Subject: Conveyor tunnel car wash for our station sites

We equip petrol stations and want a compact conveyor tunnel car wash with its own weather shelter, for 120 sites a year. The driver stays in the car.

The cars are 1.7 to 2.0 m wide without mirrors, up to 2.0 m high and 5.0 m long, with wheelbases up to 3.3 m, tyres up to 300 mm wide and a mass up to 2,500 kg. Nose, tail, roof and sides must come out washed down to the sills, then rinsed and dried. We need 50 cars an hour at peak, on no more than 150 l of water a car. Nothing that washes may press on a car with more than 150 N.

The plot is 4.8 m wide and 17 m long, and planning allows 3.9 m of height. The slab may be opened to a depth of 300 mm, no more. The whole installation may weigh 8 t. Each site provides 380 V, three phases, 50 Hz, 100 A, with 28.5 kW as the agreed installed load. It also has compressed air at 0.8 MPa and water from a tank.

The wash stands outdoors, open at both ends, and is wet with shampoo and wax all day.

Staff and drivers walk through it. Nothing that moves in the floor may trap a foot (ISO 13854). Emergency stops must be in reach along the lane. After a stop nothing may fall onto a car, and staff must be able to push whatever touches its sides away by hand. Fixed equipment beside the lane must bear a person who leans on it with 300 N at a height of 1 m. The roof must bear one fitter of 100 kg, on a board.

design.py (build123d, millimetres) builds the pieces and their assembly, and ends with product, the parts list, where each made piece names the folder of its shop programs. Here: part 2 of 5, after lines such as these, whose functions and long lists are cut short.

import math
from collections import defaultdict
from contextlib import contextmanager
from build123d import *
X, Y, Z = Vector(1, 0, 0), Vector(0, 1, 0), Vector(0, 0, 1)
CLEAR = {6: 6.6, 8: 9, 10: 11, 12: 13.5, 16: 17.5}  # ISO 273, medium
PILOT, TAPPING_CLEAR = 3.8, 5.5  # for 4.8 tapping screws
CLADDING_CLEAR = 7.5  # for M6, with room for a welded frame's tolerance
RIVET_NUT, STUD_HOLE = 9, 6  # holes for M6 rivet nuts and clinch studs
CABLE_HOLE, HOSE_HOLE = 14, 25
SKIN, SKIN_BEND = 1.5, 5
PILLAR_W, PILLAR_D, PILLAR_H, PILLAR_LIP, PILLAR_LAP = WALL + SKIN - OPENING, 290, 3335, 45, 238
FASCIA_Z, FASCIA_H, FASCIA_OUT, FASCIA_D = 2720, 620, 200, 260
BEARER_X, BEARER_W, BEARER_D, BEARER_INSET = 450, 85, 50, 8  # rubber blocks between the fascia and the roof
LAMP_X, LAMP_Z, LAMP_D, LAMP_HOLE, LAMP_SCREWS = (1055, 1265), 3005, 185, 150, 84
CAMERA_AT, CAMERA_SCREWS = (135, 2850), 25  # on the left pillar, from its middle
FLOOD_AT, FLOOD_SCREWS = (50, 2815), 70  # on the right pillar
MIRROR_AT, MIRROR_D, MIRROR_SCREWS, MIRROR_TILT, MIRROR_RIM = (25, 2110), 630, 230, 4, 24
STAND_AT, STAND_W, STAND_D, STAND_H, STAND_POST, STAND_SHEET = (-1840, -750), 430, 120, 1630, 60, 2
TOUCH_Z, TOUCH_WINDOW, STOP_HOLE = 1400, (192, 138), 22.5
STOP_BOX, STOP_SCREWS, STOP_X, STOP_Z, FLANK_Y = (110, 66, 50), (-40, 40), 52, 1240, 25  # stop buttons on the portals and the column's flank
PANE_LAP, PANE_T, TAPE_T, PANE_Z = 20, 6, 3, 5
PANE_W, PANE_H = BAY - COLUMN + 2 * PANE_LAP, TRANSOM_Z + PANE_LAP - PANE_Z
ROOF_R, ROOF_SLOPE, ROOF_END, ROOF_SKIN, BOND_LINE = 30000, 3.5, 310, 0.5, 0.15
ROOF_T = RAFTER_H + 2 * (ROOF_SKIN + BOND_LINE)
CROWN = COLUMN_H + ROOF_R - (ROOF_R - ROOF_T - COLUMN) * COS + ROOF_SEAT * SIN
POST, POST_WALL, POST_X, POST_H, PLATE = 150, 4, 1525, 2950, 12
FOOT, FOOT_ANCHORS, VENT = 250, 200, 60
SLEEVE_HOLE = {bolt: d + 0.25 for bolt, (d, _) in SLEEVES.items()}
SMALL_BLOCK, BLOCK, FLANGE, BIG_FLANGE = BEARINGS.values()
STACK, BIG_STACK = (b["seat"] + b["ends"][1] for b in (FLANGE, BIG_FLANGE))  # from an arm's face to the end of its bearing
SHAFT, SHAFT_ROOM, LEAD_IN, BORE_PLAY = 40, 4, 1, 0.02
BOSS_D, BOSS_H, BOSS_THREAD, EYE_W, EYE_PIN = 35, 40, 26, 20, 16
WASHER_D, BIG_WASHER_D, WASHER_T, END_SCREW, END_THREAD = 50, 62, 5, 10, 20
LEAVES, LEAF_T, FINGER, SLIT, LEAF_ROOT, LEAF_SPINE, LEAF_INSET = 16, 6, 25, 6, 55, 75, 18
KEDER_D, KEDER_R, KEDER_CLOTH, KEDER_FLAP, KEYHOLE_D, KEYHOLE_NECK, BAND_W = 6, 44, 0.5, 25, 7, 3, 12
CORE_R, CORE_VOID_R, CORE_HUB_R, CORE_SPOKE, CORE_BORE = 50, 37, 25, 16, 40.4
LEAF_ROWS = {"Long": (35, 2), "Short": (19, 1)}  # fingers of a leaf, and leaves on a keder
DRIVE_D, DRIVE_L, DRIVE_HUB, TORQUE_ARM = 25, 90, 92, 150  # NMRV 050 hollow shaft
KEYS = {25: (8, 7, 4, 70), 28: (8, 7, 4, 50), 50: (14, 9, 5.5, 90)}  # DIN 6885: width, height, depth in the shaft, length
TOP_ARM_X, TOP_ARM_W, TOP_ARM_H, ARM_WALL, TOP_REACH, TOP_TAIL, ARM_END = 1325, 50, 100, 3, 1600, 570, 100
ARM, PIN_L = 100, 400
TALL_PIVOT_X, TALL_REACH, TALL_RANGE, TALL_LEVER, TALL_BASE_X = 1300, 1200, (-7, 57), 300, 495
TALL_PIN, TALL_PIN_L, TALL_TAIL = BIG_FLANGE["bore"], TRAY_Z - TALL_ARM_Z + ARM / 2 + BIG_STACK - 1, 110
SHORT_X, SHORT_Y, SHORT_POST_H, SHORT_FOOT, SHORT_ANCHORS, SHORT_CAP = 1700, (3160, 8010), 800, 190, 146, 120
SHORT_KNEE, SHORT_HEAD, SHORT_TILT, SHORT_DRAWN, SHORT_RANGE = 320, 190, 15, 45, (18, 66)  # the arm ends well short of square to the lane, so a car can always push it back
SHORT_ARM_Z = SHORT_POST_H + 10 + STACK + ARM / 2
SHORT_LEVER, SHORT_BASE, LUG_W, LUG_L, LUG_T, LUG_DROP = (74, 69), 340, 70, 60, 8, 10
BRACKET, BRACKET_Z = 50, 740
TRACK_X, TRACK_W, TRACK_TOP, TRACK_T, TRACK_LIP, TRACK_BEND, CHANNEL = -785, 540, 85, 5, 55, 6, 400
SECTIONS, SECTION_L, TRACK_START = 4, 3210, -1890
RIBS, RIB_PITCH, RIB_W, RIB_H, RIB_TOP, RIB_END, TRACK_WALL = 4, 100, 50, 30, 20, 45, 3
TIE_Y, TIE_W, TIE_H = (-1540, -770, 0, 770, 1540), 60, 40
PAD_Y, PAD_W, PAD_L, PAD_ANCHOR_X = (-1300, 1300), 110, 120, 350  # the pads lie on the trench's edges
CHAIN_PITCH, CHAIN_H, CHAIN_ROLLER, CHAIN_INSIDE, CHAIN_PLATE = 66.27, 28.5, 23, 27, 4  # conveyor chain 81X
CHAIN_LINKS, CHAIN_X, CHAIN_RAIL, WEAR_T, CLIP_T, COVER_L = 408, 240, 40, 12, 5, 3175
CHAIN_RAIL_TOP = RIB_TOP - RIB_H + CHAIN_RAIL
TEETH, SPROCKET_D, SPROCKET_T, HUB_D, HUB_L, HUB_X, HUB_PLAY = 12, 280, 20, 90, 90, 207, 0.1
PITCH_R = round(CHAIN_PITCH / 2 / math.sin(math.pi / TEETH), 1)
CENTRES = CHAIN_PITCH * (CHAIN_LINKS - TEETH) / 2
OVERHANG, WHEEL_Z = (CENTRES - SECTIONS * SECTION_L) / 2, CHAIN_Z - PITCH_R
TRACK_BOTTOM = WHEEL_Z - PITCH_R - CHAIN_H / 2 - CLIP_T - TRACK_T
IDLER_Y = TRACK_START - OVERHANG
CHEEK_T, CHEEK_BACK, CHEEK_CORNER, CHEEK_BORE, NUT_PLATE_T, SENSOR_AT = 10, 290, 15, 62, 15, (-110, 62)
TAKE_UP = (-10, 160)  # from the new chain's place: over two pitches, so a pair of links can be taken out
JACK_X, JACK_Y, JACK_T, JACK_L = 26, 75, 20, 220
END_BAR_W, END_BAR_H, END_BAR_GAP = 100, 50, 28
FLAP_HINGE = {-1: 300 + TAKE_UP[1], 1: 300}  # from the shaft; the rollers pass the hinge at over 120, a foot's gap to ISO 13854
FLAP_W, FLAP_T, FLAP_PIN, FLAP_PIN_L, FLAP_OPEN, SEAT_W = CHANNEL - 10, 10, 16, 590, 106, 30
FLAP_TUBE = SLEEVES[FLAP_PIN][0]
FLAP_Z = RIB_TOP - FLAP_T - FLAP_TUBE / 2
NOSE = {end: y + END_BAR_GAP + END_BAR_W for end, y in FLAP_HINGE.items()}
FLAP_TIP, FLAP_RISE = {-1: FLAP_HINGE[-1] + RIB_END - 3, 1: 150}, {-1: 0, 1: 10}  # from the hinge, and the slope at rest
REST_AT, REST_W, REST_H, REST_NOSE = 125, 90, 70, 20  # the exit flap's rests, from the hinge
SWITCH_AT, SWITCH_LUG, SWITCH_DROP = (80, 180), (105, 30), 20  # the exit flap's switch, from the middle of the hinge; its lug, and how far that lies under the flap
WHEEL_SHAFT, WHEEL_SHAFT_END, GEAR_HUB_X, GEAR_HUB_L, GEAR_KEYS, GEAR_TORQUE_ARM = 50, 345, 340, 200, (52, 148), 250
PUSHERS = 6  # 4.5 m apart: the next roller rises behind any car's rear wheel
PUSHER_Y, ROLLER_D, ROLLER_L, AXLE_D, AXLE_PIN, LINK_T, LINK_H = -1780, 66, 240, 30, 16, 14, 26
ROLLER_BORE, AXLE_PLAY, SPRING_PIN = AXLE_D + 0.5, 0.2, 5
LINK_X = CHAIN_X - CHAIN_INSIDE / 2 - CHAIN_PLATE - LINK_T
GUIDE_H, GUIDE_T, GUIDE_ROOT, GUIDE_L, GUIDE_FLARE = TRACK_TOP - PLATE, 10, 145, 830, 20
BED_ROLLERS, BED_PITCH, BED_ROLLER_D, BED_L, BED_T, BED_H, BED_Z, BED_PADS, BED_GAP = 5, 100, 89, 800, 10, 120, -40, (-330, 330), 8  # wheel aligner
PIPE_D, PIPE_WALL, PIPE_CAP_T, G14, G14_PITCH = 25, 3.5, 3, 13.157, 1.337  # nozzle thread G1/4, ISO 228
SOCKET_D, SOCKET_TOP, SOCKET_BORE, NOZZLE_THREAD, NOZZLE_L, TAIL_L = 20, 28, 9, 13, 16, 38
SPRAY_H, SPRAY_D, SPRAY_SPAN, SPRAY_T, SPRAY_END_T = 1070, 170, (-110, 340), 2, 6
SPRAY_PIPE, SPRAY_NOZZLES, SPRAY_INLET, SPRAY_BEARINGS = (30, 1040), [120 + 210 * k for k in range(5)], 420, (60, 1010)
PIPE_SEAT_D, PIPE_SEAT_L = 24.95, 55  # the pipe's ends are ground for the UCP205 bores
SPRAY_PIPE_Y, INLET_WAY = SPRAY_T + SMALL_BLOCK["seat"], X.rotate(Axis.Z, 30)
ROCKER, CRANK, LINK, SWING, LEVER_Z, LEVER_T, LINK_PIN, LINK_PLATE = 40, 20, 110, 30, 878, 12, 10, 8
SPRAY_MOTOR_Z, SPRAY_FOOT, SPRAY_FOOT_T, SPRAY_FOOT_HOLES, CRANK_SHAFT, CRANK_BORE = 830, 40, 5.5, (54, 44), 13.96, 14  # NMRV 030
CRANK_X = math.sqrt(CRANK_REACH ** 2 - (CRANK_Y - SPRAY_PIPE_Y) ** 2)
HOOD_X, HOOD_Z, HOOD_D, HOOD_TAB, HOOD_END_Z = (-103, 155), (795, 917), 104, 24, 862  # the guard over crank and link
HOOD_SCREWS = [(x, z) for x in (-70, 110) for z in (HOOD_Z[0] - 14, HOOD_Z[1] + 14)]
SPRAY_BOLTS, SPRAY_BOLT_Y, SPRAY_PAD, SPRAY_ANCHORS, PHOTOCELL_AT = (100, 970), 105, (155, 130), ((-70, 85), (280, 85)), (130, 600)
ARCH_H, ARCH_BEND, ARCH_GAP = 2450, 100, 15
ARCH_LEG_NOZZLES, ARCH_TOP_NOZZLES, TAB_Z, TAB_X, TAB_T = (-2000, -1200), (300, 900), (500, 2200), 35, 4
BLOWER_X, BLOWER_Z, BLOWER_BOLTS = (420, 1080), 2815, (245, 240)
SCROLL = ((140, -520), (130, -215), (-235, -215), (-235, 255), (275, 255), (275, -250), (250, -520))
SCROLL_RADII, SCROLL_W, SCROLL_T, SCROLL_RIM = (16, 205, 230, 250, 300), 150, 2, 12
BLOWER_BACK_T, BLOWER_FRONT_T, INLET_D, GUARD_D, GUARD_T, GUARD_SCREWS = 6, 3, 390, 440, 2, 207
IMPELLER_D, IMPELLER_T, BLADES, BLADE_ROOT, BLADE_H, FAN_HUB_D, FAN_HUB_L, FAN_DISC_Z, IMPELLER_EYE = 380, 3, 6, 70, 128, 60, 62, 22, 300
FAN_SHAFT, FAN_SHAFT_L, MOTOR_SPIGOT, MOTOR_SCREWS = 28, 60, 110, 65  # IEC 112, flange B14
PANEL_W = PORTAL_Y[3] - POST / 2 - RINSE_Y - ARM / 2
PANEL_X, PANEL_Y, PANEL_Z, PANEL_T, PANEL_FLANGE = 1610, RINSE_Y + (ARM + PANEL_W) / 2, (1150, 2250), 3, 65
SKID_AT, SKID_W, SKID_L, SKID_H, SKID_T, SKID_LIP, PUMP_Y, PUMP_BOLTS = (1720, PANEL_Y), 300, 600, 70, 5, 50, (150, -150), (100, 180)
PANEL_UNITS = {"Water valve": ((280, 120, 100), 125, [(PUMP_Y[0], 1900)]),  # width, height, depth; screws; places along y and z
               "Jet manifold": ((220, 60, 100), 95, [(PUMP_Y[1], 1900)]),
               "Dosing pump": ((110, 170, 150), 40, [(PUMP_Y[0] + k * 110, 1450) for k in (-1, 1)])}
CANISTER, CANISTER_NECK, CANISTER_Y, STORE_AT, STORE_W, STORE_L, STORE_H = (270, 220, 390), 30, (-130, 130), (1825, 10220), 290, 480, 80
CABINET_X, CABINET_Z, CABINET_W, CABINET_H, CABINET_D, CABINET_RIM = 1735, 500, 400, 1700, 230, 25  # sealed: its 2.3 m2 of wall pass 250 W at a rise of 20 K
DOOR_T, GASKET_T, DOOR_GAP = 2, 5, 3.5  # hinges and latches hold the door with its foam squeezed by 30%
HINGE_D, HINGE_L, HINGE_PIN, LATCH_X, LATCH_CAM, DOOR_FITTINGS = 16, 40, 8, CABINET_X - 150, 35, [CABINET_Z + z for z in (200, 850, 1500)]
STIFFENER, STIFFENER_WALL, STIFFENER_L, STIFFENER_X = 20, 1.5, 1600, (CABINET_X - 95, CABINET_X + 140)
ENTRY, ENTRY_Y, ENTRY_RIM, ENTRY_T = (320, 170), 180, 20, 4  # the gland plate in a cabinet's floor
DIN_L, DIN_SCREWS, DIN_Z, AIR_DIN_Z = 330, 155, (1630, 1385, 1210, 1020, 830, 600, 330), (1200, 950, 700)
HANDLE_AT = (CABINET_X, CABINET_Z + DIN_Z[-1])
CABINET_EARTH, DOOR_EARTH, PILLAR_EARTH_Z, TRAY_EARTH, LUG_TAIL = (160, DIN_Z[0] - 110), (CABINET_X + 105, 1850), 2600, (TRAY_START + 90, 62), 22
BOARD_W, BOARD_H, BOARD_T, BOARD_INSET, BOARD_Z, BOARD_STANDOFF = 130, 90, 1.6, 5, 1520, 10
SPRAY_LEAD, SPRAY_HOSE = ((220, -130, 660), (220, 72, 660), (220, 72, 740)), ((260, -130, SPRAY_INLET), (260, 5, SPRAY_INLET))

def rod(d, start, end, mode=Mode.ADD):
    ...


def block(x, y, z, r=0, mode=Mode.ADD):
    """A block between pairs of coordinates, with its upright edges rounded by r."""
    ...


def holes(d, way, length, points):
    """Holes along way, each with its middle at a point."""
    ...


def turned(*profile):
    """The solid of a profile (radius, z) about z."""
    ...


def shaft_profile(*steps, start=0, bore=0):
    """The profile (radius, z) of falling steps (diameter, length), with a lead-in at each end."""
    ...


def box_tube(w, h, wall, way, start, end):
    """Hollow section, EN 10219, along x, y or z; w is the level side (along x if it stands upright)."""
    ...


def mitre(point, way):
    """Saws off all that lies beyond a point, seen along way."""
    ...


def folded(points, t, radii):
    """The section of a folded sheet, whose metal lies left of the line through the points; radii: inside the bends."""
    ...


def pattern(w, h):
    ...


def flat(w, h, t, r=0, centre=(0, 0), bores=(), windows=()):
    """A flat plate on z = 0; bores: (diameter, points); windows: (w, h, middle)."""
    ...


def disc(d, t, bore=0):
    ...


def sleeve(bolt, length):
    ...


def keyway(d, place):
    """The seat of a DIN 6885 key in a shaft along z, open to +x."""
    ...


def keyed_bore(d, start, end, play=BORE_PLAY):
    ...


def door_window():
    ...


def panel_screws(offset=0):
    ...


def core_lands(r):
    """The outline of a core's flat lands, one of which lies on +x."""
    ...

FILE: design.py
# Side arms: the pivot is the z axis, and the arm runs along y

def bearing_holes(y, b=FLANGE):
    holes(b["bore"] + SHAFT_ROOM, Z, 2 * ARM, [(0, y, 0)])
    holes(SLEEVE_HOLE[b["bolt"]], Z, 2 * ARM, [(0, y + s * b["pitch"] / 2, 0) for s in (-1, 1)])


def knee_cut(way):
    return Vector(0, way, 0).rotate(Axis.X, way * SHORT_TILT / 2)


def make_tall_arm():
    with BuildPart() as piece:
        box_tube(ARM, ARM, POST_WALL, Y, -TALL_TAIL, TALL_REACH + ARM_END)
        bearing_holes(0, BIG_FLANGE)
        bearing_holes(TALL_REACH)
    return piece.part


def make_short_arm():
    with BuildPart() as piece:
        box_tube(ARM, ARM, POST_WALL, Y, -ARM_END, SHORT_KNEE + 20)
        mitre((0, SHORT_KNEE, 0), knee_cut(1))
        bearing_holes(0)
    return piece.part


def make_short_head():
    with BuildPart() as piece:
        box_tube(ARM, ARM, POST_WALL, Y, -20, SHORT_HEAD + ARM_END)
        mitre((0, 0, 0), knee_cut(-1))
        bearing_holes(SHORT_HEAD)
    return piece.part


def make_short_post():
    with BuildPart() as piece:
        box_tube(ARM, ARM, POST_WALL, Z, PLATE, SHORT_POST_H - PLATE)
        holes(12, X, 20, [(ARM / 2, 0, SHORT_POST_H - 50)])  # vent
    return piece.part


def make_short_foot():
    return flat(SHORT_FOOT, SHORT_FOOT, PLATE, 10, bores=[(CLEAR[12], pattern(SHORT_ANCHORS, SHORT_ANCHORS)), (VENT, [(0, 0)])])


def make_short_cap():
    return flat(SHORT_CAP, SHORT_CAP, PLATE, 10, bores=[(SHAFT + 0.3, [(0, 0)])])


def make_arm_lug():
    return flat(LUG_L, LUG_W, LUG_T)


def make_cylinder_bracket():  # a plate on edge, from the short post to the cylinder's boss
    root, tip, top = ARM / 2, SHORT_BASE + BRACKET / 2, SHORT_ARM_Z + ARM / 2 - LUG_DROP - LUG_T
    with BuildPart() as piece:
        with BuildSketch():
            Polygon((root, BRACKET_Z - 140), (tip, top - 90), (tip, top), (tip - BRACKET, top), (root + 110, BRACKET_Z + 20), (root, BRACKET_Z + 20), align=None)
        extrude(amount=PLATE)
    return piece.part


# Conveyor: x and z from the middle of the track at the floor

def make_track_side():
    outer, lip = TRACK_W / 2, TRACK_W / 2 - TRACK_LIP
    with BuildPart() as piece:
        extrude(Plane.XZ * folded([(lip, TRACK_BOTTOM), (outer, TRACK_BOTTOM), (outer, TRACK_TOP), (lip, TRACK_TOP)], TRACK_T, TRACK_BEND), SECTION_L / 2 - 1, dir=Y, both=True)
    return piece.part


def track_bar(w, h, beyond=-1):
    with BuildPart() as piece:
        box_tube(w, h, TRACK_WALL, Y, 1 - SECTION_L / 2, SECTION_L / 2 + beyond)
    return piece.part


def make_track_rib():
    return track_bar(RIB_W, RIB_H)


def make_end_rib():  # it carries the tyre as far as the flap
    return track_bar(RIB_W, RIB_H, OVERHANG - RIB_END)


def make_flap_seat():  # across the ribs' ends
    return flat((RIBS - 1) * RIB_PITCH + RIB_W, SEAT_W, RIB_H - FLAP_T)


def flap(end):
    """The trap door at a shaft; drawn from its hinge, with +x toward the track."""
    tip = FLAP_TIP[end]
    with BuildPart() as piece:
        with BuildSketch():
            with Locations((tip, 0)):
                RectangleRounded(tip + FLAP_TUBE / 2, FLAP_W, 3, align=(Align.MAX, Align.CENTER))
        extrude(amount=FLAP_T)
    return piece.part


def make_entry_flap():  # each roller lifts it from below
    return flap(-1)


def make_exit_flap():  # the rollers go down ahead of its tip, which stands so high that a foot between them lifts it
    return flap(1)


def make_flap_rest():  # on a cheek, under the exit flap's edge; drawn from the cheek
    with BuildPart() as piece:
        with BuildSketch():
            Polygon((0, 0), (0, -REST_H), (REST_W, -REST_NOSE), (REST_W, 0), align=None)
        extrude(amount=FLAP_T)
    return piece.part


def make_switch_lug():  # on the right cheek, under the exit flap; drawn from the cheek
    return flat(*SWITCH_LUG, CHEEK_T, centre=(SWITCH_LUG[0] / 2, 0), bores=[(12, [(TRACK_W / 2 - SWITCH_AT[1], 0)])])


def make_flap_tube():
    return sleeve(FLAP_PIN, FLAP_W)


def make_flap_lug():  # drawn from the hinge, with +x toward the end bar
    return flat(END_BAR_GAP + 17, 34, CHEEK_T, centre=((END_BAR_GAP - 17) / 2, 0), bores=[(FLAP_PIN + 0.5, [(0, 0)])])


def flap_pin_holes():
    return [s * (TRACK_W / 2 + CHEEK_T + SPRING_PIN / 2 + 0.5) for s in (-1, 1)]


def flap_pin_profile():
    return shaft_profile((FLAP_PIN, FLAP_PIN_L), start=-FLAP_PIN_L / 2)


def make_flap_pin():
    with BuildPart() as piece:
        add(turned(*flap_pin_profile()))
        holes(SPRING_PIN, X, 2 * FLAP_PIN, [(0, 0, z) for z in flap_pin_holes()])
    return piece.part


def make_end_bar():
    with BuildPart() as piece:
        box_tube(END_BAR_W, END_BAR_H, POST_WALL, X, -TRACK_W / 2, TRACK_W / 2)
        holes(12, Z, 20, [(s * (CHAIN_X + 10), 0, -END_BAR_H / 2) for s in (-1, 1)])  # vents
    return piece.part


def chain_guard(end, w):
    """Over a sprocket, drawn from the shaft."""
    return flat(NOSE[end] + OVERHANG, w, LUG_T, centre=((NOSE[end] - OVERHANG) / 2, 0))


def make_chain_guard():
    return chain_guard(1, TRACK_LIP)


def make_entry_guard():  # flush with the guide and the channel's side
    return chain_guard(-1, (TRACK_W - CHANNEL) / 2)


def make_chain_rail():
    return track_bar(CHAIN_RAIL, CHAIN_RAIL)


def make_track_tie():
    with BuildPart() as piece:
        box_tube(TIE_W, TIE_H, TRACK_WALL, X, TRACK_T - TRACK_W / 2, TRACK_W / 2 - TRACK_T)
        holes(12, Z, 20, [(s * (CHAIN_X - 10), 0, -TIE_H / 2) for s in (-1, 1)])  # vents
    return piece.part


def make_track_pad():
    return flat(PAD_W, PAD_L, PLATE, 5, ((TRACK_W + PAD_W) / 2, 0), [(CLEAR[12], [(PAD_ANCHOR_X, 0)])])


def cheek(end):
    """Drawn from the shaft, with +x away from the track."""
    bores = [(CHEEK_BORE, 0), *[(CLEAR[16], s * BIG_FLANGE["pitch"] / 2) for s in (-1, 1)]]
    with BuildPart() as piece:
        with BuildSketch():
            with Locations(((NOSE[end] - CHEEK_BACK) / 2, (TRACK_TOP + TRACK_BOTTOM) / 2 - WHEEL_Z)):
                RectangleRounded(NOSE[end] + CHEEK_BACK, TRACK_TOP - TRACK_BOTTOM, CHEEK_CORNER)
            for d, z in bores:
                with Locations((sum(TAKE_UP) / 2 * (end < 0), z)):
                    SlotCenterToCenter(TAKE_UP[1] - TAKE_UP[0], d, mode=Mode.SUBTRACT) if end < 0 else Circle(d / 2, mode=Mode.SUBTRACT)
        extrude(amount=CHEEK_T)
        holes(FLAP_PIN + 0.5, Z, 4 * CHEEK_T, [(FLAP_HINGE[end], FLAP_Z - WHEEL_Z, 0)])
        if end > 0:
            holes(12, Z, 4 * CHEEK_T, [(*SENSOR_AT, 0)])  # M12 x 1, IEC 60947-5-2
    return piece.part


def make_cheek():
    return cheek(1)


def make_idler_cheek():
    return cheek(-1)


def make_nut_plate():  # inside a cheek, for a bearing's bolts
    return flat(BIG_FLANGE["length"], CHEEK_BORE + 30, NUT_PLATE_T, 30, bores=[(CHEEK_BORE, [(0, 0)]), (16, [(s * BIG_FLANGE["pitch"] / 2, 0) for s in (-1, 1)])])


def make_jack_lug():
    return flat(2 * JACK_X, 60, JACK_T, centre=(JACK_X, 0), bores=[(16, [(JACK_X, 0)])])


def make_entry_guide():
    flare = Vector(GUIDE_ROOT, 0) + Vector(GUIDE_L, 0).rotate(Axis.Z, GUIDE_FLARE)
    with BuildPart() as piece:
        extrude(folded([(0, 0), (GUIDE_ROOT, 0), (flare.X, flare.Y)], GUIDE_T, 1.5 * GUIDE_T), GUIDE_H / 2, dir=Z, both=True)
        with Locations(*[(0, 0, s * GUIDE_H / 2) for s in (-1, 1)]):  # its root lies between the end bar and the guard
            Box(2 * END_BAR_W, 4 * GUIDE_T, 2 * LUG_T, mode=Mode.SUBTRACT)
    return piece.part


def make_sprocket():
    seat = CHAIN_ROLLER / 2 + 0.3  # roller seat, ISO 606
    with BuildPart() as piece:
        with BuildSketch():
            Circle(SPROCKET_D / 2)
            with BuildSketch(mode=Mode.PRIVATE) as gap:
                with BuildLine():
                    root = CenterArc((0, 0), seat, 120, 120)
                    Polyline(root @ 0, root @ 0 - (root % 0) * 30, root @ 1 + (root % 1) * 30, root @ 1)
                make_face()
            with PolarLocations(PITCH_R, TEETH):
                add(gap.sketch, mode=Mode.SUBTRACT)
            Circle(HUB_D / 2 + 0.15, mode=Mode.SUBTRACT)
        extrude(amount=SPROCKET_T)
    return piece.part


def make_sprocket_hub():
    with BuildPart() as piece:
        add(turned(*shaft_profile((HUB_D, HUB_L), start=-HUB_L / 2)))
        keyed_bore(WHEEL_SHAFT, -HUB_L / 2, HUB_L / 2, HUB_PLAY)
        holes(8, X, HUB_D / 2, [(-HUB_D / 2, 0, -HUB_L / 4)])
    return piece.part


def wheel_shaft_keys(driven):
    return [-HUB_X, HUB_X] + [GEAR_HUB_X + z for z in GEAR_KEYS] * driven


def wheel_shaft_profile(driven):
    return shaft_profile((WHEEL_SHAFT, WHEEL_SHAFT_END + (GEAR_HUB_X + GEAR_HUB_L if driven else WHEEL_SHAFT_END)), start=-WHEEL_SHAFT_END)


def wheel_shaft(driven):
    with BuildPart() as piece:
        add(turned(*wheel_shaft_profile(driven)))
        for z in wheel_shaft_keys(driven):
            keyway(WHEEL_SHAFT, z)
    return piece.part


def make_drive_shaft():
    return wheel_shaft(True)


def make_idler_shaft():
    return wheel_shaft(False)


def axle_profile():
    pin = (AXLE_PIN - AXLE_PLAY) / 2
    half = [(AXLE_D / 2, LINK_X), (pin, LINK_X), (pin, LINK_X + LINK_T - LEAD_IN), (pin - LEAD_IN, LINK_X + LINK_T), (0, LINK_X + LINK_T)]
    return [(r, -z) for r, z in half[::-1]] + half


def make_pusher_axle():
    with BuildPart() as piece:
        add(turned(*axle_profile()))
        holes(SPRING_PIN, X, AXLE_D, [(0, 0, s * (LINK_X + LINK_T / 2)) for s in (-1, 1)])
    return piece.part


def roller_profile():
    return shaft_profile((ROLLER_D, ROLLER_L), start=-ROLLER_L / 2, bore=ROLLER_BORE)


def make_push_roller():
    with BuildPart() as piece:
        add(turned(*roller_profile()))
    return piece.part


def bed_rollers():
    return [BED_PITCH * (k - (BED_ROLLERS - 1) / 2) for k in range(BED_ROLLERS)]


def make_bed_end():
    return flat(TRACK_W + 2 * BED_T, BED_H, BED_T, centre=(0, -BED_H / 2), bores=[(CLEAR[12], [(x, BED_Z) for x in bed_rollers()])])


def make_bed_side():
    return flat(BED_L, BED_H, BED_T, centre=(0, -BED_H / 2))


# Swinging spray: the pipe stands along z, and sprays toward +y

def spray_motor_screws():
    return [Vector(CRANK_X + x, 0, SPRAY_MOTOR_Z + z) for x, z in pattern(*SPRAY_FOOT_HOLES)]


def make_spray_housing():
    left, right = SPRAY_SPAN
    with BuildPart() as piece:
        extrude(folded([(left, SPRAY_D), (left, 0), (right, 0), (right, SPRAY_D)], SPRAY_T, 2 * SPRAY_T), SPRAY_H, dir=Z)
        holes(CLEAR[10], Y, 10, [(s * SMALL_BLOCK["pitch"] / 2, 0, z) for s in (-1, 1) for z in SPRAY_BEARINGS])
        holes(CLEAR[6], Y, 10, spray_motor_screws())
        holes(PILOT, Y, 10, [(x, 0, z) for x, z in HOOD_SCREWS])
        holes(CLEAR[12], X, 10, [(right, SPRAY_BOLT_Y, z) for z in SPRAY_BOLTS])
        for d, (x, _, z) in ((CABLE_HOLE, SPRAY_LEAD[0]), (HOSE_HOLE, SPRAY_HOSE[0])):
            holes(d, Y, 10, [(x, 0, z)])
        holes(PILOT, X, 10, [(x, *PHOTOCELL_AT) for x in SPRAY_SPAN])
    return piece.part


def make_spray_end():
    left, right = SPRAY_SPAN
    return flat(right - left - 2 * SPRAY_T, SPRAY_D - SPRAY_T, SPRAY_END_T, 2 * SPRAY_T + 1, ((left + right) / 2, (SPRAY_D + SPRAY_T) / 2), [(CLEAR[12], SPRAY_ANCHORS)])


def make_spray_pad():  # it leads the pull of a top spray's bolt into the housing's end; drawn from that end
    w, h = SPRAY_PAD
    return flat(w, h, SPRAY_END_T, centre=(SPRAY_D - w / 2, h / 2), bores=[(CLEAR[12], [(SPRAY_BOLT_Y, SPRAY_BOLTS[0] - SPRAY_END_T)])])


def make_crank_guard():
    (left, right), (low, high), t = HOOD_X, HOOD_Z, SPRAY_T
    hat = [(t, high + HOOD_TAB), (t, high - t), (HOOD_D - t, high - t), (HOOD_D - t, low + t), (t, low + t), (t, low - HOOD_TAB)]
    end = [(0, HOOD_D - t), (right - t, HOOD_D - t), (right - t, 3 * t)]
    with BuildPart() as piece:
        extrude(Plane.YZ.offset(left) * folded(hat, t, t), right - 2 * t - 1 - left, dir=X)
        extrude(Plane.XY.offset(HOOD_END_Z) * folded(end, t, t), high - 3 * t - HOOD_END_Z, dir=Z)
        with BuildSketch(Plane.XY.offset(low - HOOD_TAB)):
            SlotCenterToCenter(2 * SPRAY_PIPE_Y, PIPE_D + 6, rotation=90)
        extrude(amount=high - low + 2 * HOOD_TAB, mode=Mode.SUBTRACT)
        holes(TAPPING_CLEAR, Y, 10, [(x, t, z) for x, z in HOOD_SCREWS])
    return piece.part


def make_spray_pipe():
    with BuildPart() as piece:
        rod(PIPE_SEAT_D, (0, 0, SPRAY_PIPE[0]), (0, 0, SPRAY_PIPE[1]))
        rod(PIPE_D, (0, 0, SPRAY_PIPE[0] + PIPE_SEAT_L), (0, 0, SPRAY_PIPE[1] - PIPE_SEAT_L))
        holes(PIPE_D - 2 * PIPE_WALL, Z, 4 * SPRAY_H, [(0, 0, 0)])
        holes(SOCKET_BORE, Y, PIPE_D / 2, [(0, PIPE_D / 2, z) for z in SPRAY_NOZZLES])
        holes(SOCKET_BORE, INLET_WAY, PIPE_D / 2, [INLET_WAY * PIPE_D / 2 + Z * SPRAY_INLET])
    return piece.part


def make_pipe_cap():
    return disc(PIPE_D - 2, PIPE_CAP_T)


def lever(length, hub_d, bore, tip_d, tip_bore, t):
    with BuildPart(mode=Mode.PRIVATE) as piece:
        with BuildSketch():
            lean = math.degrees(math.asin((hub_d - tip_d) / 2 / length))
            with BuildLine():
                hub, tip = CenterArc((0, 0), hub_d / 2, 90 - lean, 180 + 2 * lean), CenterArc((length, 0), tip_d / 2, lean - 90, 180 - 2 * lean)
                Line(hub @ 1, tip @ 0)
                Line(tip @ 1, hub @ 0)
            make_face()
            Circle(bore / 2, mode=Mode.SUBTRACT)
            with Locations((length, 0)):
                Circle(tip_bore / 2, mode=Mode.SUBTRACT)
        extrude(amount=t)
    return piece.part


def make_spray_lever():
    return lever(ROCKER, 44, PIPE_D + 0.3, 24, 8, LEVER_T)


def make_spray_crank():
    with BuildPart() as piece:
        add(lever(CRANK, 34, CRANK_BORE, 24, 8, LEVER_T))
        holes(6, X, 16, [(-13, 0, LEVER_T / 2)])
    return piece.part


def make_spray_link():
    return lever(LINK, 26, LINK_PIN + 0.3, 26, LINK_PIN + 0.3, LINK_PLATE)


def make_arch_half():  # drawn from the middle of the arch's top
    with BuildPart() as piece:
        with BuildLine():
            FilletPolyline((ARCH_GAP, 0), (POST_X, 0), (POST_X, -ARCH_H), radius=ARCH_BEND)
        with BuildSketch(Plane.YZ.offset(ARCH_GAP)):
            Circle(PIPE_D / 2)
            Circle(PIPE_D / 2 - PIPE_WALL, mode=Mode.SUBTRACT)
        sweep()
        holes(SOCKET_BORE, Y, PIPE_D / 2, [(x, -PIPE_D / 2, 0) for x in ARCH_TOP_NOZZLES])
        holes(SOCKET_BORE, X, PIPE_D / 2, [(POST_X - PIPE_D / 2, y, 0) for y in ARCH_LEG_NOZZLES])
    return piece.part


def make_arch_tab():
    return flat(TAB_X + 30, 30, TAB_T, 4, (TAB_X / 2, 0), [(CLEAR[6], [(TAB_X, 0)])])


# Blower: the shaft is the z axis, and the outlet points to -y

def scroll_outline():
    """The sides' outline, a rim outside the scroll."""
    (x0, y0), (x1, y1), (left, low), (_, high), (right, _), (x5, y5), (x6, y6) = SCROLL
    m = SCROLL_RIM
    corners = [(x0 - m, y0), (x1 - m, y1 - m), (left - m, low - m), (left - m, high + m), (right + m, high + m), (x5 + m, y5), (x6 + m, y6)]
    with BuildSketch(mode=Mode.PRIVATE) as outline:
        Polygon(*corners[::-1], align=None)
        for corner, r in zip(corners[2:5], SCROLL_RADII[1:4]):
            fillet(outline.vertices().sort_by_distance(corner)[0], r + m)
    return outline.sketch


def guard_screws():
    return [Vector(GUARD_SCREWS, 0).rotate(Axis.Z, 45 + 90 * k) for k in range(4)]


def motor_screws():
    return [Vector(MOTOR_SCREWS, 0).rotate(Axis.Z, 45 + 90 * k) for k in range(4)]


def make_blower_back():
    with BuildPart() as piece:
        with BuildSketch():
            add(scroll_outline())
            with Locations((0, BLOWER_BOLTS[1] - 40)):
                RectangleRounded(2 * BLOWER_BOLTS[0] + 100, 160, 15)
            Circle(MOTOR_SPIGOT / 2 + 0.15, mode=Mode.SUBTRACT)
        extrude(amount=BLOWER_BACK_T)
        holes(CLEAR[8], Z, 20, motor_screws())
        holes(CLEAR[12], Z, 20, [(s * BLOWER_BOLTS[0], BLOWER_BOLTS[1], 0) for s in (-1, 1)])
    return piece.part


def make_blower_front():
    with BuildPart() as piece:
        with BuildSketch():
            add(scroll_outline())
            Circle(INLET_D / 2, mode=Mode.SUBTRACT)
        extrude(amount=BLOWER_FRONT_T)
        holes(RIVET_NUT, Z, 20, guard_screws())
    return piece.part


def make_blower_scroll():
    with BuildPart() as piece:
        extrude(folded(SCROLL, SCROLL_T, SCROLL_RADII), SCROLL_W, dir=Z)
    return piece.part


def make_inlet_guard():
    with BuildPart() as piece:
        with BuildSketch():
            Circle(GUARD_D / 2)
            for r in range(35, IMPELLER_EYE // 2, 15):  # slots too narrow for a finger, as far as the impeller's eye
                web = math.degrees(9 / r)
                for k in range(3):
                    SlotArc(Edge.make_circle(r, Plane.XY, 120 * k + web, 120 * (k + 1) - web), 10, mode=Mode.SUBTRACT)
        extrude(amount=GUARD_T)
        holes(CLEAR[6], Z, 20, guard_screws())
    return piece.part


def make_impeller_disc():
    return disc(IMPELLER_D, IMPELLER_T, FAN_HUB_D + 0.3)


def make_impeller_shroud():
    return disc(IMPELLER_D, IMPELLER_T, IMPELLER_EYE)


def make_impeller_blade():
    with BuildPart() as piece:
        with BuildSketch():
            Polygon((BLADE_ROOT, 0), (IMPELLER_D / 2 - 5, 0), (IMPELLER_D / 2 - 5, BLADE_H), (BLADE_ROOT + 60, BLADE_H), (BLADE_ROOT, BLADE_H / 2), align=None)
        extrude(amount=IMPELLER_T)
    return piece.part


def make_impeller_hub():
    with BuildPart() as piece:
        add(turned(*shaft_profile((FAN_HUB_D, FAN_HUB_L))))
        keyed_bore(FAN_SHAFT, 0, FAN_HUB_L)
    return piece.part


# Pump skid, water panel and cabinets

def skid_anchors():
    return [(s * (SKID_W + SKID_LIP + 10) / 2, s * SKID_L / 3) for s in (-1, 1)]


def make_pump_skid():
    w, lip = SKID_W / 2, SKID_W / 2 + SKID_LIP
    with BuildPart() as piece:
        extrude(Plane.XZ * folded([(-lip, 0), (SKID_T - w, 0), (SKID_T - w, SKID_H - SKID_T), (w - SKID_T, SKID_H - SKID_T), (w - SKID_T, 0), (lip, 0)], SKID_T, TRACK_BEND), SKID_L / 2, dir=Y, both=True)
        holes(CLEAR[10], Z, 20, [(x, middle + y, SKID_H) for middle in PUMP_Y for x, y in pattern(*PUMP_BOLTS)])
        holes(CLEAR[12], Z, 20, [(x, y, 0) for x, y in skid_anchors()])
    return piece.part


def unit_screws():
    """(y, z) on the water panel."""
    return [(y + s * screws, z) for _, screws, places in PANEL_UNITS.values() for y, z in places for s in (-1, 1)]


def make_water_panel():
    """Its web's back is at x = 0."""
    w, (low, high) = PANEL_W / 2, PANEL_Z
    with BuildPart() as piece:
        extrude(Plane.XY.offset(low) * folded([(-PANEL_FLANGE, -w), (0, -w), (0, w), (-PANEL_FLANGE, w)], PANEL_T, 2 * PANEL_T), high - low, dir=Z)
        holes(CLADDING_CLEAR, Y, 2 * PANEL_W, [(x, 0, z) for x, z in panel_screws(PANEL_X - POST_X)])
        holes(RIVET_NUT, X, 10, [(0, y, z) for y, z in unit_screws()])
    return piece.part


def store_anchors():
    return [(s * STORE_W / 4, 0, PANEL_T) for s in (-1, 1)]


def make_canister_tray():
    w = STORE_W / 2
    with BuildPart() as piece:
        extrude(Plane.XZ * folded([(-w, STORE_H), (-w, 0), (w, 0), (w, STORE_H)], PANEL_T, 2 * PANEL_T), STORE_L / 2, dir=Y, both=True)
        holes(CLEAR[12], Z, 10, store_anchors())
    return piece.part


def board_screws():
    return pattern(BOARD_W - 2 * BOARD_INSET, BOARD_H - 2 * BOARD_INSET)


def cabinet(rails, electric):
    w = CABINET_W / 2
    with BuildPart() as piece:
        extrude(folded([(-w, CABINET_D), (-w, 0), (w, 0), (w, CABINET_D)], SKIN, SKIN_BEND), CABINET_H, dir=Z)
        holes(PILOT, Y, 10, [(s * DIN_SCREWS, 0, z) for s in (-1, 1) for z in rails])
        if electric:
            holes(STUD_HOLE, Y, 10, [(-CABINET_EARTH[0], 0, CABINET_EARTH[1])])
            holes(3.4, Y, 10, [(x, 0, BOARD_Z + z) for x, z in board_screws()])
    return piece.part


def make_power_cabinet():
    return cabinet(DIN_Z, True)


def make_air_cabinet():
    return cabinet(AIR_DIN_Z, False)


def cabinet_end(bores=(), windows=()):
    """Drawn from the middle of the gland plate."""
    return flat(CABINET_W - 2 * SKIN, CABINET_D - SKIN, SKIN, SKIN_BEND + 1, (0, PILLAR_D - (CABINET_D - SKIN) / 2 - ENTRY_Y), bores, windows)


def entry_screws():
    return pattern(*(a + ENTRY_RIM for a in ENTRY))


def make_cabinet_end():  # the floor, through which all cables and hoses leave
    return cabinet_end([(PILOT, entry_screws())], [(*ENTRY, (0, 0))])


def make_cabinet_roof():  # welded tight all round
    return cabinet_end()


def door(t, bores, windows=()):
    return flat(CABINET_W, CABINET_H, t, 8, (CABINET_X, CABINET_Z + CABINET_H / 2), bores, windows)


def latch_places():
    return [(LATCH_X, z) for z in DOOR_FITTINGS]


def make_power_door():
    return door(DOOR_T, [(STUD_HOLE, [DOOR_EARTH]), (STOP_HOLE, [HANDLE_AT, *latch_places()])])


def make_air_door():
    return door(DOOR_T, [(STOP_HOLE, latch_places())])


def make_door_stiffener():
    with BuildPart() as piece:
        box_tube(STIFFENER, STIFFENER, STIFFENER_WALL, Z, -STIFFENER_L / 2, STIFFENER_L / 2)
    return piece.part


def make_door_gasket():
    return door(GASKET_T, [], [door_window()])


def make_valve_board():
    """The bare board; its parts are in its layout."""
    return flat(BOARD_W, BOARD_H, BOARD_T, bores=[(3.2, board_screws())])


# Bought parts, to their catalogue sizes

HEXAGON = {6: (10, 4, 5.2, 7), 10: (16, 6.4, 8.4, 11.4), 12: (18, 7.5, 10.8, 14.4), 16: (24, 10, 14.8, 19.6)}  # across flats, head, nut, lock nut
FLANGED = {10: (15, 22, 1.5, 9, 13.5), 14: (21, 30, 2, 13, 18), 16: (24, 35, 2.5, 14.5, 20)}  # across flats, flange and its thickness, head, lock nut
FLANGE_BOLTS = ((10, 35), (14, 140), (14, 160), (14, 190), (16, 40), (16, 160))


def hexagon(flats, start, end):
    with BuildSketch(Plane.XY.offset(start), mode=Mode.PRIVATE) as outline:
        RegularPolygon(flats / 2, 6, major_radius=False)
    extrude(outline.sketch, end - start, dir=Z)


def make_bolt(d, length):
    with BuildPart() as piece:
        hexagon(HEXAGON[d][0], 0, HEXAGON[d][1])
        rod(d, (0, 0, 0), (0, 0, -length))
    return piece.part


def make_nut(d, locking=False):
    flats, _, nut, lock_nut = HEXAGON[d]
    with BuildPart() as piece:
        hexagon(flats, 0, nut)
        if locking:
            rod(0.9 * flats, (0, 0, nut), (0, 0, lock_nut))
        holes(d, Z, 50, [(0, 0, 0)])
    return piece.part


def make_flange_bolt(d, length):
    flats, flange, t, head, _ = FLANGED[d]
    with BuildPart() as piece:
        add(turned((0, -length), (d / 2, -length), (d / 2, 0), (flange / 2, 0), (flange / 2, t), (0, t)))
        hexagon(flats, t, head)
    return piece.part


def make_flange_nut(d):
    flats, flange, t, _, height = FLANGED[d]
    with BuildPart() as piece:
        rod(flange, (0, 0, 0), (0, 0, t))
        hexagon(flats, t, height)
        holes(d, Z, 50, [(0, 0, 0)])
    return piece.part


def make_switch_nut():
    with BuildPart() as piece:
        hexagon(HEXAGON[12][0], 0, 6)
        holes(12, Z, 50, [(0, 0, 0)])
    return piece.part


def make_rivet_nut():
    """M6, as set, with a flush head."""
    with BuildPart() as piece:
        add(turned((3, -12), (RIVET_NUT / 2, -12), (RIVET_NUT / 2, 0), (3, 0)))
    return piece.part


def make_earth_lug():
    with BuildPart() as piece:
        rod(12, (0, 0, 0), (0, 0, 1))
        block((0, LUG_TAIL), (-3, 3), (0, 1))
        block((10, LUG_TAIL), (-3, 3), (1, 6))
        holes(6.4, Z, 10, [(0, 0, 0)])
    return piece.part


def make_screw(d, length, head_d, head_h, crown=0):
    """A cap screw, or with a crown a button or pan head."""
    r = head_d / 2
    with BuildPart() as piece:
        add(turned((0, -length), (d / 2, -length), (d / 2, 0), (r, 0), *([(r, head_h - crown), (r * 0.5, head_h)] if crown else [(r, head_h)]), (0, head_h)))
    return piece.part


def make_set_screw(d, length):
    with BuildPart() as piece:
        add(turned((0, -length), (d / 2 - 0.6, -length), (d / 2, 0.6 - length), (d / 2, 0), (0, 0)))
    return piece.part

def make_shoulder_screw(d, length, thread, thread_l, head_d, head_h):  # ISO 7379
    with BuildPart() as piece:
        add(turned((0, -length - thread_l), (thread / 2, -length - thread_l), (thread / 2, -length), (d / 2, -length), (d / 2, 0), (head_d / 2, 0), (head_d / 2, head_h), (0, head_h)))
    return piece.part


def make_key(d):
    w, h, depth, length = KEYS[d]
    with BuildPart() as piece:
        with BuildSketch(Plane((d / 2 - depth, 0, 0), x_dir=Z, z_dir=X)):
            SlotOverall(length, w)
        extrude(amount=h)
    return piece.part


def ring_outline(b, play):
    r, (low, high) = b["ring"] / 2 + play, b["ends"]
    return [(r, low), (r, -5 - play), (r + 4, -5 - play), (r + 4, 5 + play), (r, 5 + play), (r, high)]


def make_bearing_ring(b):
    with BuildPart() as piece:
        add(turned((b["bore"] / 2 + 0.01, b["ends"][0]), *ring_outline(b, 0), (b["bore"] / 2 + 0.01, b["ends"][1])))
        holes(b["screw"], Y, b["ring"] / 2, [(0, b["ring"] / 2, b["screw_z"])])
    return piece.part


def ring_room(b):
    add(turned((0, -40), (b["ring"] / 2 + 0.05, -40), *ring_outline(b, 0.05)[1:], (0, b["ends"][1])), mode=Mode.SUBTRACT)


def make_pillow_block(b):
    with BuildPart() as piece:
        rod(b["barrel"], (0, 0, -b["half"]), (0, 0, b["half"]))
        block((-b["length"] / 2, b["length"] / 2), (-b["seat"], b["foot"] - b["seat"]), (b["ends"][0] - 6, 6 - b["ends"][0]), 3)
        block((-b["barrel"] / 2 + 2, b["barrel"] / 2 - 2), (1 - b["seat"], 0), (3 - b["half"], b["half"] - 3))
        ring_room(b)
        holes(b["hole"], Y, 4 * b["seat"], [(s * b["pitch"] / 2, 0, 0) for s in (-1, 1)])
    return piece.part


def make_flange_bearing(b):
    with BuildPart() as piece:
        with Locations(*[Pos(0, 0, -b["seat"]) * Rot(0, 0, a) for a in (0, 180)]):
            add(lever(b["pitch"] / 2, b["barrel"] + 8, b["bore"], b["length"] - b["pitch"], b["hole"], b["foot"]))
        rod(b["barrel"], (0, 0, -b["seat"]), (0, 0, b["half"]))
        ring_room(b)
    return piece.part


def motor_body(d, start, end):
    """A ribbed three-phase motor with its fan cowl."""
    way = Vector(end) - Vector(start)
    with BuildSketch(Plane(origin=start, z_dir=way), mode=Mode.PRIVATE) as ribs:
        Polygon(*[Vector(d / 2 - 8 * (k % 4 > 1), 0).rotate(Axis.Z, k * 5.625) for k in range(64)], align=None)
    extrude(ribs.sketch, way.length * 0.72, dir=way.normalized())
    rod(d + 2, Vector(start) + way * 0.72, end)


def make_brush_gearmotor(motor_d, motor_l, side=1):
    with BuildPart() as piece:
        block((-60, 60), (-60, 84), (4, DRIVE_HUB - 4), 14)
        rod(90, (side * 60, 50, DRIVE_HUB / 2), (side * 80, 50, DRIVE_HUB / 2))
        motor_body(motor_d, (side * 80, 50, DRIVE_HUB / 2), (side * (80 + motor_l), 50, DRIVE_HUB / 2))
        block((side * 105, side * 190)[::side], (-60, 10), (10, 82), 6)  # terminal box
        with Locations(Pos(0, 0, -1) * Rot(0, 0, -90)):  # torque arm
            add(lever(TORQUE_ARM, 100, 70, 40, CLEAR[12], 5))
        rod(36, (0, -TORQUE_ARM, BOSS_H - STACK), (0, -TORQUE_ARM, BOSS_H - STACK + 20))
        holes(CLEAR[12], Z, 60, [(0, -TORQUE_ARM, 0)])
        holes(45.1, Z, 300, [(0, 0, 0)])
    return piece.part


def make_brush_output():
    with BuildPart() as piece:
        rod(45, (0, 0, 0), (0, 0, DRIVE_HUB))
        keyed_bore(DRIVE_D, 0, DRIVE_HUB)
    return piece.part


def make_conveyor_gearmotor():
    foot = TRACK_W / 2 + CHEEK_T + BOSS_H - GEAR_HUB_X
    with BuildPart() as piece:
        block((-130, 130), (-130, 190), (8, GEAR_HUB_L - 28), 40)
        motor_body(200, (0, 190, 90), (0, 560, 90))
        block((85, 150), (230, 340), (35, 145), 8)
        with Locations(Pos(0, 0, -2) * Rot(0, 0, -90)):
            add(lever(GEAR_TORQUE_ARM, 190, 90, 60, CLEAR[12], 10))
        rod(50, (0, -GEAR_TORQUE_ARM, foot), (0, -GEAR_TORQUE_ARM, 8))
        holes(CLEAR[12], Z, 80, [(0, -GEAR_TORQUE_ARM, 0)])
        holes(70.1, Z, 500, [(0, 0, 0)])
    return piece.part


def make_conveyor_output():
    with BuildPart() as piece:
        rod(70, (0, 0, 0), (0, 0, GEAR_HUB_L))
        keyed_bore(WHEEL_SHAFT, 0, GEAR_HUB_L)
        holes(8, X, 35, [(-35, 0, GEAR_HUB_L - 14)])
    return piece.part


def make_spray_gearmotor():
    with BuildPart() as piece:
        block((-40, 40), (-SPRAY_FOOT, 57), (-28, 28), 4)
        with Locations(*[(x, SPRAY_FOOT_T - SPRAY_FOOT, z) for x, z in pattern(80, 56)]):  # room for the nuts on its feet
            Box(46, 22, 32, align=(Align.CENTER, Align.MIN, Align.CENTER), mode=Mode.SUBTRACT)
        rod(70, (40, 30, 0), (55, 30, 0))
        motor_body(112, (55, 30, 0), (215, 30, 0))
        block((75, 145), (0, 60), (-90, -45), 5)
        holes(CRANK_SHAFT + 0.1, Z, 100, [(0, 0, 25)])
        holes(6.5, Y, 3 * SPRAY_FOOT_T, [(x, -SPRAY_FOOT, z) for x, z in pattern(*SPRAY_FOOT_HOLES)])
    return piece.part


def make_spray_output():
    top = LEVER_Z + LEVER_T - SPRAY_MOTOR_Z
    with BuildPart() as piece:
        rod(CRANK_SHAFT, (0, 0, -24.9), (0, 0, top))
        block((-10, 1 - CRANK_SHAFT / 2), (-10, 10), (top - 20, top), mode=Mode.SUBTRACT)
    return piece.part


def fan_rotor_profile(play):
    return [(0, -210 - play), (55 + play, -210 - play), (55 + play, -40 + play), (18 + play, -40 + play), (18 + play, 0)]


def make_blower_motor():
    with BuildPart() as piece:
        rod(MOTOR_SPIGOT, (0, 0, 0), (0, 0, 3.5))
        rod(160, (0, 0, -25), (0, 0, 0))
        motor_body(220, (0, 0, -25), (0, 0, -330))
        block((95, 165), (-55, 55), (-170, -60), 8)
        add(turned(*fan_rotor_profile(0.05), (0, 0)), mode=Mode.SUBTRACT)
        holes(MOTOR_SPIGOT - 14, Z, 8, [(0, 0, 0)])
        holes(8, Z, 30, motor_screws())
    return piece.part


def make_blower_rotor():
    with BuildPart() as piece:
        add(turned(*fan_rotor_profile(0), (FAN_SHAFT / 2, 0), (FAN_SHAFT / 2, FAN_SHAFT_L), (0, FAN_SHAFT_L)))
        keyway(FAN_SHAFT, FAN_SHAFT_L / 2)
        holes(END_SCREW, Z, 44, [(0, 0, FAN_SHAFT_L)])
    return piece.part


def eye():
    rod(2 * EYE_PIN, (0, 0, 0.1 - EYE_W / 2), (0, 0, EYE_W / 2 - 0.1))


def make_cylinder_barrel(c):
    start, end = c["span"]
    with BuildPart() as piece:
        eye()
        rod(18, (0, 0, 0), (start, 0, 0))
        rod(c["tube"], (start, 0, 0), (end, 0, 0))
        rod(c["bore"] + 0.1, (end - 45 - c["stroke"], 0, 0), (end - 25, 0, 0), Mode.SUBTRACT)
        rod(c["rod"] + 0.1, (end - 30, 0, 0), (end, 0, 0), Mode.SUBTRACT)
        holes(EYE_PIN + 0.1, Z, 40, [(0, 0, 0)])
    return piece.part


def make_cylinder_rod(c):
    piston = c["span"][1] - 45 - c["stroke"] - c["shut"]
    with BuildPart() as piece:
        eye()
        rod(18, (-22, 0, 0), (0, 0, 0))
        rod(c["rod"], (piston, 0, 0), (-22, 0, 0))
        rod(c["bore"], (piston, 0, 0), (piston + 20, 0, 0))
        holes(EYE_PIN + 0.1, Z, 40, [(0, 0, 0)])
    return piece.part


def make_chain():
    """The chain's loop, drawn from the idler's shaft along y."""
    def loop(inside):
        with Locations((0, CENTRES / 2)):
            SlotCenterToCenter(CENTRES, 2 * PITCH_R + CHAIN_H, rotation=90)
            SlotCenterToCenter(CENTRES, inside, rotation=90, mode=Mode.SUBTRACT)

    with BuildPart() as piece:
        with BuildSketch(Plane.XY.offset(CHAIN_INSIDE / 2)):
            loop(2 * PITCH_R - CHAIN_H)
        extrude(amount=2 * CHAIN_PLATE)
        with BuildSketch():
            loop(SPROCKET_D + 0.1)
            with Locations((0, CENTRES / 2)):
                Rectangle(4 * PITCH_R, CENTRES + CHAIN_H + 2, mode=Mode.SUBTRACT)
        extrude(amount=CHAIN_INSIDE / 2, both=True)
    return piece.part


def pusher_places():
    """Along a run of the chain, from the sprocket that it leaves."""
    return [PUSHER_Y - IDLER_Y + k * CHAIN_LINKS * CHAIN_PITCH / PUSHERS for k in range(PUSHERS // 2)]


def make_chain_strand():
    """The inner plates and rollers of a straight run, with the links that carry the pushers."""
    rollers, end = int(pusher_places()[-1] // CHAIN_PITCH) + 2, CHAIN_INSIDE / 2
    with BuildPart() as piece:
        block((-LINK_H / 2, LINK_H / 2), (-CHAIN_H / 2, (rollers - 1) * CHAIN_PITCH + CHAIN_H / 2), (-end - CHAIN_PLATE, -end), 12)
        with BuildSketch(Plane.XY.offset(-end)):
            with Locations(*[(0, k * CHAIN_PITCH) for k in range(rollers)]):
                Circle(CHAIN_ROLLER / 2)
        extrude(amount=CHAIN_INSIDE - 0.05)
        for y in pusher_places():
            block((-LINK_H / 2, LINK_H / 2), (y - LINK_H / 2, y + LINK_H / 2), (LINK_X - CHAIN_X, -end - CHAIN_PLATE), 5)
        with Locations(*[(0, y, LINK_X - CHAIN_X) for y in pusher_places()]):
            add(turned((0, 0), (AXLE_PIN / 2 + LEAD_IN, 0), (AXLE_PIN / 2, LEAD_IN), (AXLE_PIN / 2, LINK_T + 0.5), (0, LINK_T + 0.5)), mode=Mode.SUBTRACT)
        holes(SPRING_PIN, Y, CHAIN_H, [(0, y, LINK_X + LINK_T / 2 - CHAIN_X) for y in pusher_places()])
    return piece.part


def clip_profile(x, z, gripped_x, gripped_z, length):
    with BuildPart() as piece:
        block(x, (2 - length / 2, length / 2 - 2), z)
        block(gripped_x, (-length, length), gripped_z, mode=Mode.SUBTRACT)
    return piece.part


def make_wear_strip():
    left, right = CHAIN_X - CHAIN_RAIL / 2, CHAIN_X + CHAIN_RAIL / 2
    return clip_profile((left - 4, right + 4), (CHAIN_RAIL_TOP - 18, CHAIN_RAIL_TOP + WEAR_T), (left, right), (0, CHAIN_RAIL_TOP), SECTION_L)


def lip_profile(nose, z, length):
    return clip_profile((nose, CHAIN_X + 18), (z - CLIP_T, z + TRACK_T + CLIP_T), (TRACK_W / 2 - TRACK_LIP, TRACK_W), (z, z + TRACK_T), length)


def make_return_strip():
    return lip_profile(TRACK_W / 2 - TRACK_LIP - CLIP_T, TRACK_BOTTOM, SECTION_L)


def make_rail_cover():
    return lip_profile(CHANNEL / 2, TRACK_TOP - TRACK_T, COVER_L)


def make_keder(kind):
    """It stands in the slot on +x, with a flap on each side of its leaves."""
    fingers, count = LEAF_ROWS[kind]
    with BuildPart() as piece:
        with BuildSketch():
            with Locations((KEDER_R, 0)):
                Circle(KEDER_D / 2)
                Rectangle(LEAF_ROOT - KEDER_R, 2 * KEDER_CLOTH, align=(Align.MIN, Align.CENTER))
            with Locations((LEAF_ROOT + KEDER_FLAP, 0)):
                Rectangle(KEDER_FLAP + KEDER_CLOTH, LEAF_T + 2 * KEDER_CLOTH, align=(Align.MAX, Align.CENTER))
                Rectangle(KEDER_FLAP, LEAF_T, align=(Align.MAX, Align.CENTER), mode=Mode.SUBTRACT)
        extrude(amount=count * fingers * (FINGER + SLIT) - SLIT)
    return piece.part


def make_core_band():
    with BuildPart() as piece:
        with BuildSketch():
            add(core_lands(CORE_R + 1))
            with Locations((CORE_R + 5, 0)):
                Rectangle(10, 18)  # the worm's housing
            add(core_lands(CORE_R), mode=Mode.SUBTRACT)
        extrude(amount=BAND_W)
    return piece.part


def make_bed_roller():
    with BuildPart() as piece:
        rod(BED_ROLLER_D, (0, 0, 5.1), (0, 0, BED_L - 5.1))
        holes(20.1, Z, 2 * BED_L, [(0, 0, 0)])
    return piece.part


def make_bed_axle():
    with BuildPart() as piece:
        add(turned((0, 0), (14, 0), (14, 5), (10, 5), (10, BED_L - 5), (14, BED_L - 5), (14, BED_L), (0, BED_L)))
        holes(12, Z, 50, [(0, 0, 0), (0, 0, BED_L)])
    return piece.part


def make_fitting(d, length, bore):
    """A nozzle or hose tail with a G1/4 thread."""
    with BuildPart() as piece:
        hexagon(16, 0, 8)
        rod(G14, (0, 0, -NOZZLE_THREAD), (0, 0, 0))
        rod(d, (0, 0, 8), (0, 0, length))
        holes(bore, Z, 100, [(0, 0, 0)])
    return piece.part


def make_weld_socket():
    """It sits on a pipe that runs along x."""
    with BuildPart() as piece:
        rod(SOCKET_D, (0, 0, 0), (0, 0, SOCKET_TOP))
        holes(PIPE_D, X, 2 * SOCKET_D, [(0, 0, 0)])
        holes(G14, Z, 2 * (NOZZLE_THREAD + 1), [(0, 0, SOCKET_TOP)])
        holes(SOCKET_BORE, Z, 2 * SOCKET_TOP, [(0, 0, 0)])
    return piece.part


def make_grommet(hole, cable_d, t=SPRAY_T):
    neck, bore = hole / 2, cable_d / 2 + 0.2
    with BuildPart() as piece:
        add(turned((bore, -2), (neck + 3, -2), (neck + 3, 0), (neck, 0), (neck, t), (neck + 0.8, t), (neck - 0.5, t + 3), (bore, t + 3)))
    return piece.part


def make_edge_guard(w, h, t):
    return flat(w + 24, h + 24, t, 8, windows=[(w - 4, h - 4, (0, 0))])


def make_arch_tee():
    with BuildPart() as piece:
        rod(32, (-45, 0, 0), (45, 0, 0))
        rod(18, (0, 0, 0), (0, 25, 0))
        rod(13, (0, 25, 0), (0, 55, 0))
        holes(PIPE_D - 2 * PIPE_WALL, X, 100, [(0, 0, 0)])
        holes(PIPE_D, X, 60, [(s * (ARCH_GAP + 30), 0, 0) for s in (-1, 1)])
        holes(SOCKET_BORE, Y, 60, [(0, 30, 0)])
    return piece.part


def make_pump(h, motor_d, motor_h):
    with BuildPart() as piece:
        block((-75, 75), (-105, 105), (0, 15), 10)
        rod(120, (0, 0, 15), (0, 0, h))
        rod(45, (-125, 0, 50), (125, 0, 50))
        motor_body(motor_d, (0, 0, h), (0, 0, h + motor_h))
        block((-45, 45), (-motor_d / 2 - 45, 10 - motor_d / 2), (h + 50, h + 150), 6)
        holes(CLEAR[10], Z, 40, [(x, y, 0) for x, y in pattern(*PUMP_BOLTS)])
    return piece.part


def make_pane():
    return flat(PANE_W, PANE_H, PANE_T)


def make_glazing_tape():
    return flat(PANE_W, PANE_H, TAPE_T, windows=[(PANE_W - 2 * PANE_LAP, PANE_H - 2 * PANE_LAP, (0, 0))])


def make_setting_strip():
    return flat(PANE_W, PANE_Z, TAPE_T + PANE_T)


def make_lamp():
    with BuildPart() as piece:
        add(turned((0, -50), (LAMP_HOLE / 2 - 1, -50), (LAMP_HOLE / 2 - 1, 0), (LAMP_D / 2, 0), (LAMP_D / 2, 5), (78, 5), (76, 40), (72, 40), (72, 15), (0, 15)))
        holes(TAPPING_CLEAR, Z, 12, [(0, s * LAMP_SCREWS, 0) for s in (-1, 1)])
    return piece.part


def dome(r, rim, rise):
    with BuildPart(mode=Mode.PRIVATE) as piece:
        with BuildSketch(Plane.XZ):
            with BuildLine():
                Polyline((0, rim + rise), (0, 0), (r, 0), (r, rim))
                TangentArc((0, rim + rise), (r, rim), tangent=(1, 0))
            make_face()
        revolve(axis=Axis.Z)
    return piece.part


def make_lens():
    return dome(72, 12, 16)


MIRROR_PLACE = Pos(0, 0, 25) * Rot(MIRROR_TILT, 0, 0)


def make_mirror_back():
    r = MIRROR_D / 2
    with BuildPart() as piece:
        rod(12, (0, 0, -20), (0, 0, 0))
        rod(40, (0, 0, 0), (0, 0, 32))
        with Locations(MIRROR_PLACE):
            add(turned((0, 0), (r - 60, 0), (r - 6, 14), (r, 30), (r, 84), (r - 6, 92), (r - MIRROR_RIM, 92), (r - MIRROR_RIM, 70), (0, 70)))
    return piece.part


def make_mirror():
    return dome(MIRROR_D / 2 - MIRROR_RIM, 10, 40)


CAMERA_HEAD = Pos(0, 150, 70) * Rot(22, 0, 0)


def camera_base():
    rod(70, (0, 0, 0), (0, 0, 5))
    holes(TAPPING_CLEAR, Z, 12, [(s * CAMERA_SCREWS, 0, 0) for s in (-1, 1)])


def make_camera():
    with BuildPart() as piece:
        camera_base()
        rod(28, (0, 0, 5), (0, 0, 85))
        rod(22, (0, 0, 68), (0, 130, 68))
        with Locations(CAMERA_HEAD):
            add(flat(90, 85, 170, 18).moved(Pos(0, 0, -45)))
            add(flat(94, 30, 200, 10).moved(Pos(0, 32, -45)))  # sun shield
    return piece.part


def make_camera_front():
    return flat(76, 50, 12, 14, (0, -12))


def make_lane_camera():
    with BuildPart() as piece:
        camera_base()
        rod(26, (0, 0, 5), (0, 0, 60))
        rod(20, (0, -4, 48), (0, -80, 100))
        with Locations(Pos(0, -55, 105) * Rot(62, 0, 0)):
            add(flat(85, 80, 170, 18))
    return piece.part


FLOOD_HEAD = Pos(0, 30, 25) * Rot(14, 0, 0)


def make_floodlight():
    with BuildPart() as piece:
        block((-90, 90), (-14, 14), (0, 4))
        holes(TAPPING_CLEAR, Z, 12, [(s * FLOOD_SCREWS, 0, 0) for s in (-1, 1)])
        block((-30, 30), (-10, 60), (4, 42), 5)
        with Locations(FLOOD_HEAD):
            add(flat(235, 255, 40, 10, (0, 127.5)))
    return piece.part


def make_floodlight_glass():
    return flat(190, 150, 4, 6, (0, 160))


def make_screwed_box(w, h, d, screws, bore):
    """A light, sensor or valve with its screws sunk to 4 from its back."""
    with BuildPart() as piece:
        block((-w / 2, w / 2), (-h / 2, h / 2), (0, d), 4)
        holes(bore, Z, 20, [(x, 0, 0) for x in screws])
        holes(16, Z, 2 * d, [(x, 0, d + 4) for x in screws])
    return piece.part


def make_stop_button():
    with BuildPart() as piece:
        add(turned((0, -45), (10, -45), (10, -14), (11, -14), (11, 0), (16, 0), (16, 10), (12, 10), (12, 18), (20, 20), (20, 28), (12, 33), (0, 34)))
    return piece.part


def make_stop_box():
    d = STOP_BOX[2]
    with BuildPart() as piece:
        add(make_screwed_box(*STOP_BOX, STOP_SCREWS, CLEAR[6]))
        add(turned((0, d), (12, d), (12, d + 10), (20, d + 12), (20, d + 20), (12, d + 25), (0, d + 26)))
    return piece.part


def make_panel_unit(name):
    size, screws, _ = PANEL_UNITS[name]
    return make_screwed_box(*size, (-screws, screws), CLEAR[6])


def make_canister():
    w, d, h = CANISTER
    with BuildPart() as piece:
        block((-w / 2, w / 2), (-d / 2, d / 2), (0, h), 30)
        rod(60, (CANISTER_NECK, 0, h), (CANISTER_NECK, 0, h + 30))
    return piece.part


def make_roof_bearer():
    under = lambda x: CROWN - ROOF_R + math.sqrt((ROOF_R - ROOF_T) ** 2 - x ** 2) - FASCIA_Z - FASCIA_H
    left, right = BEARER_X - BEARER_W / 2, BEARER_X + BEARER_W / 2
    with BuildPart() as piece:
        with BuildSketch(Plane.XZ):
            Polygon((left, 0), (right, 0), (right, under(right)), (left, under(left)), align=None)
        extrude(amount=BEARER_D / 2, both=True)
    return piece.part


def make_header_lock():
    with BuildPart() as piece:
        add(turned((0, -18), (8, -18), (8, -5), (8.7, -STAND_SHEET), (8, -STAND_SHEET), (8, 0), (11, 0), (10, 3), (0, 3)))
        block((-1, 1), (-4, 4), (-6, 3), mode=Mode.SUBTRACT)
    return piece.part
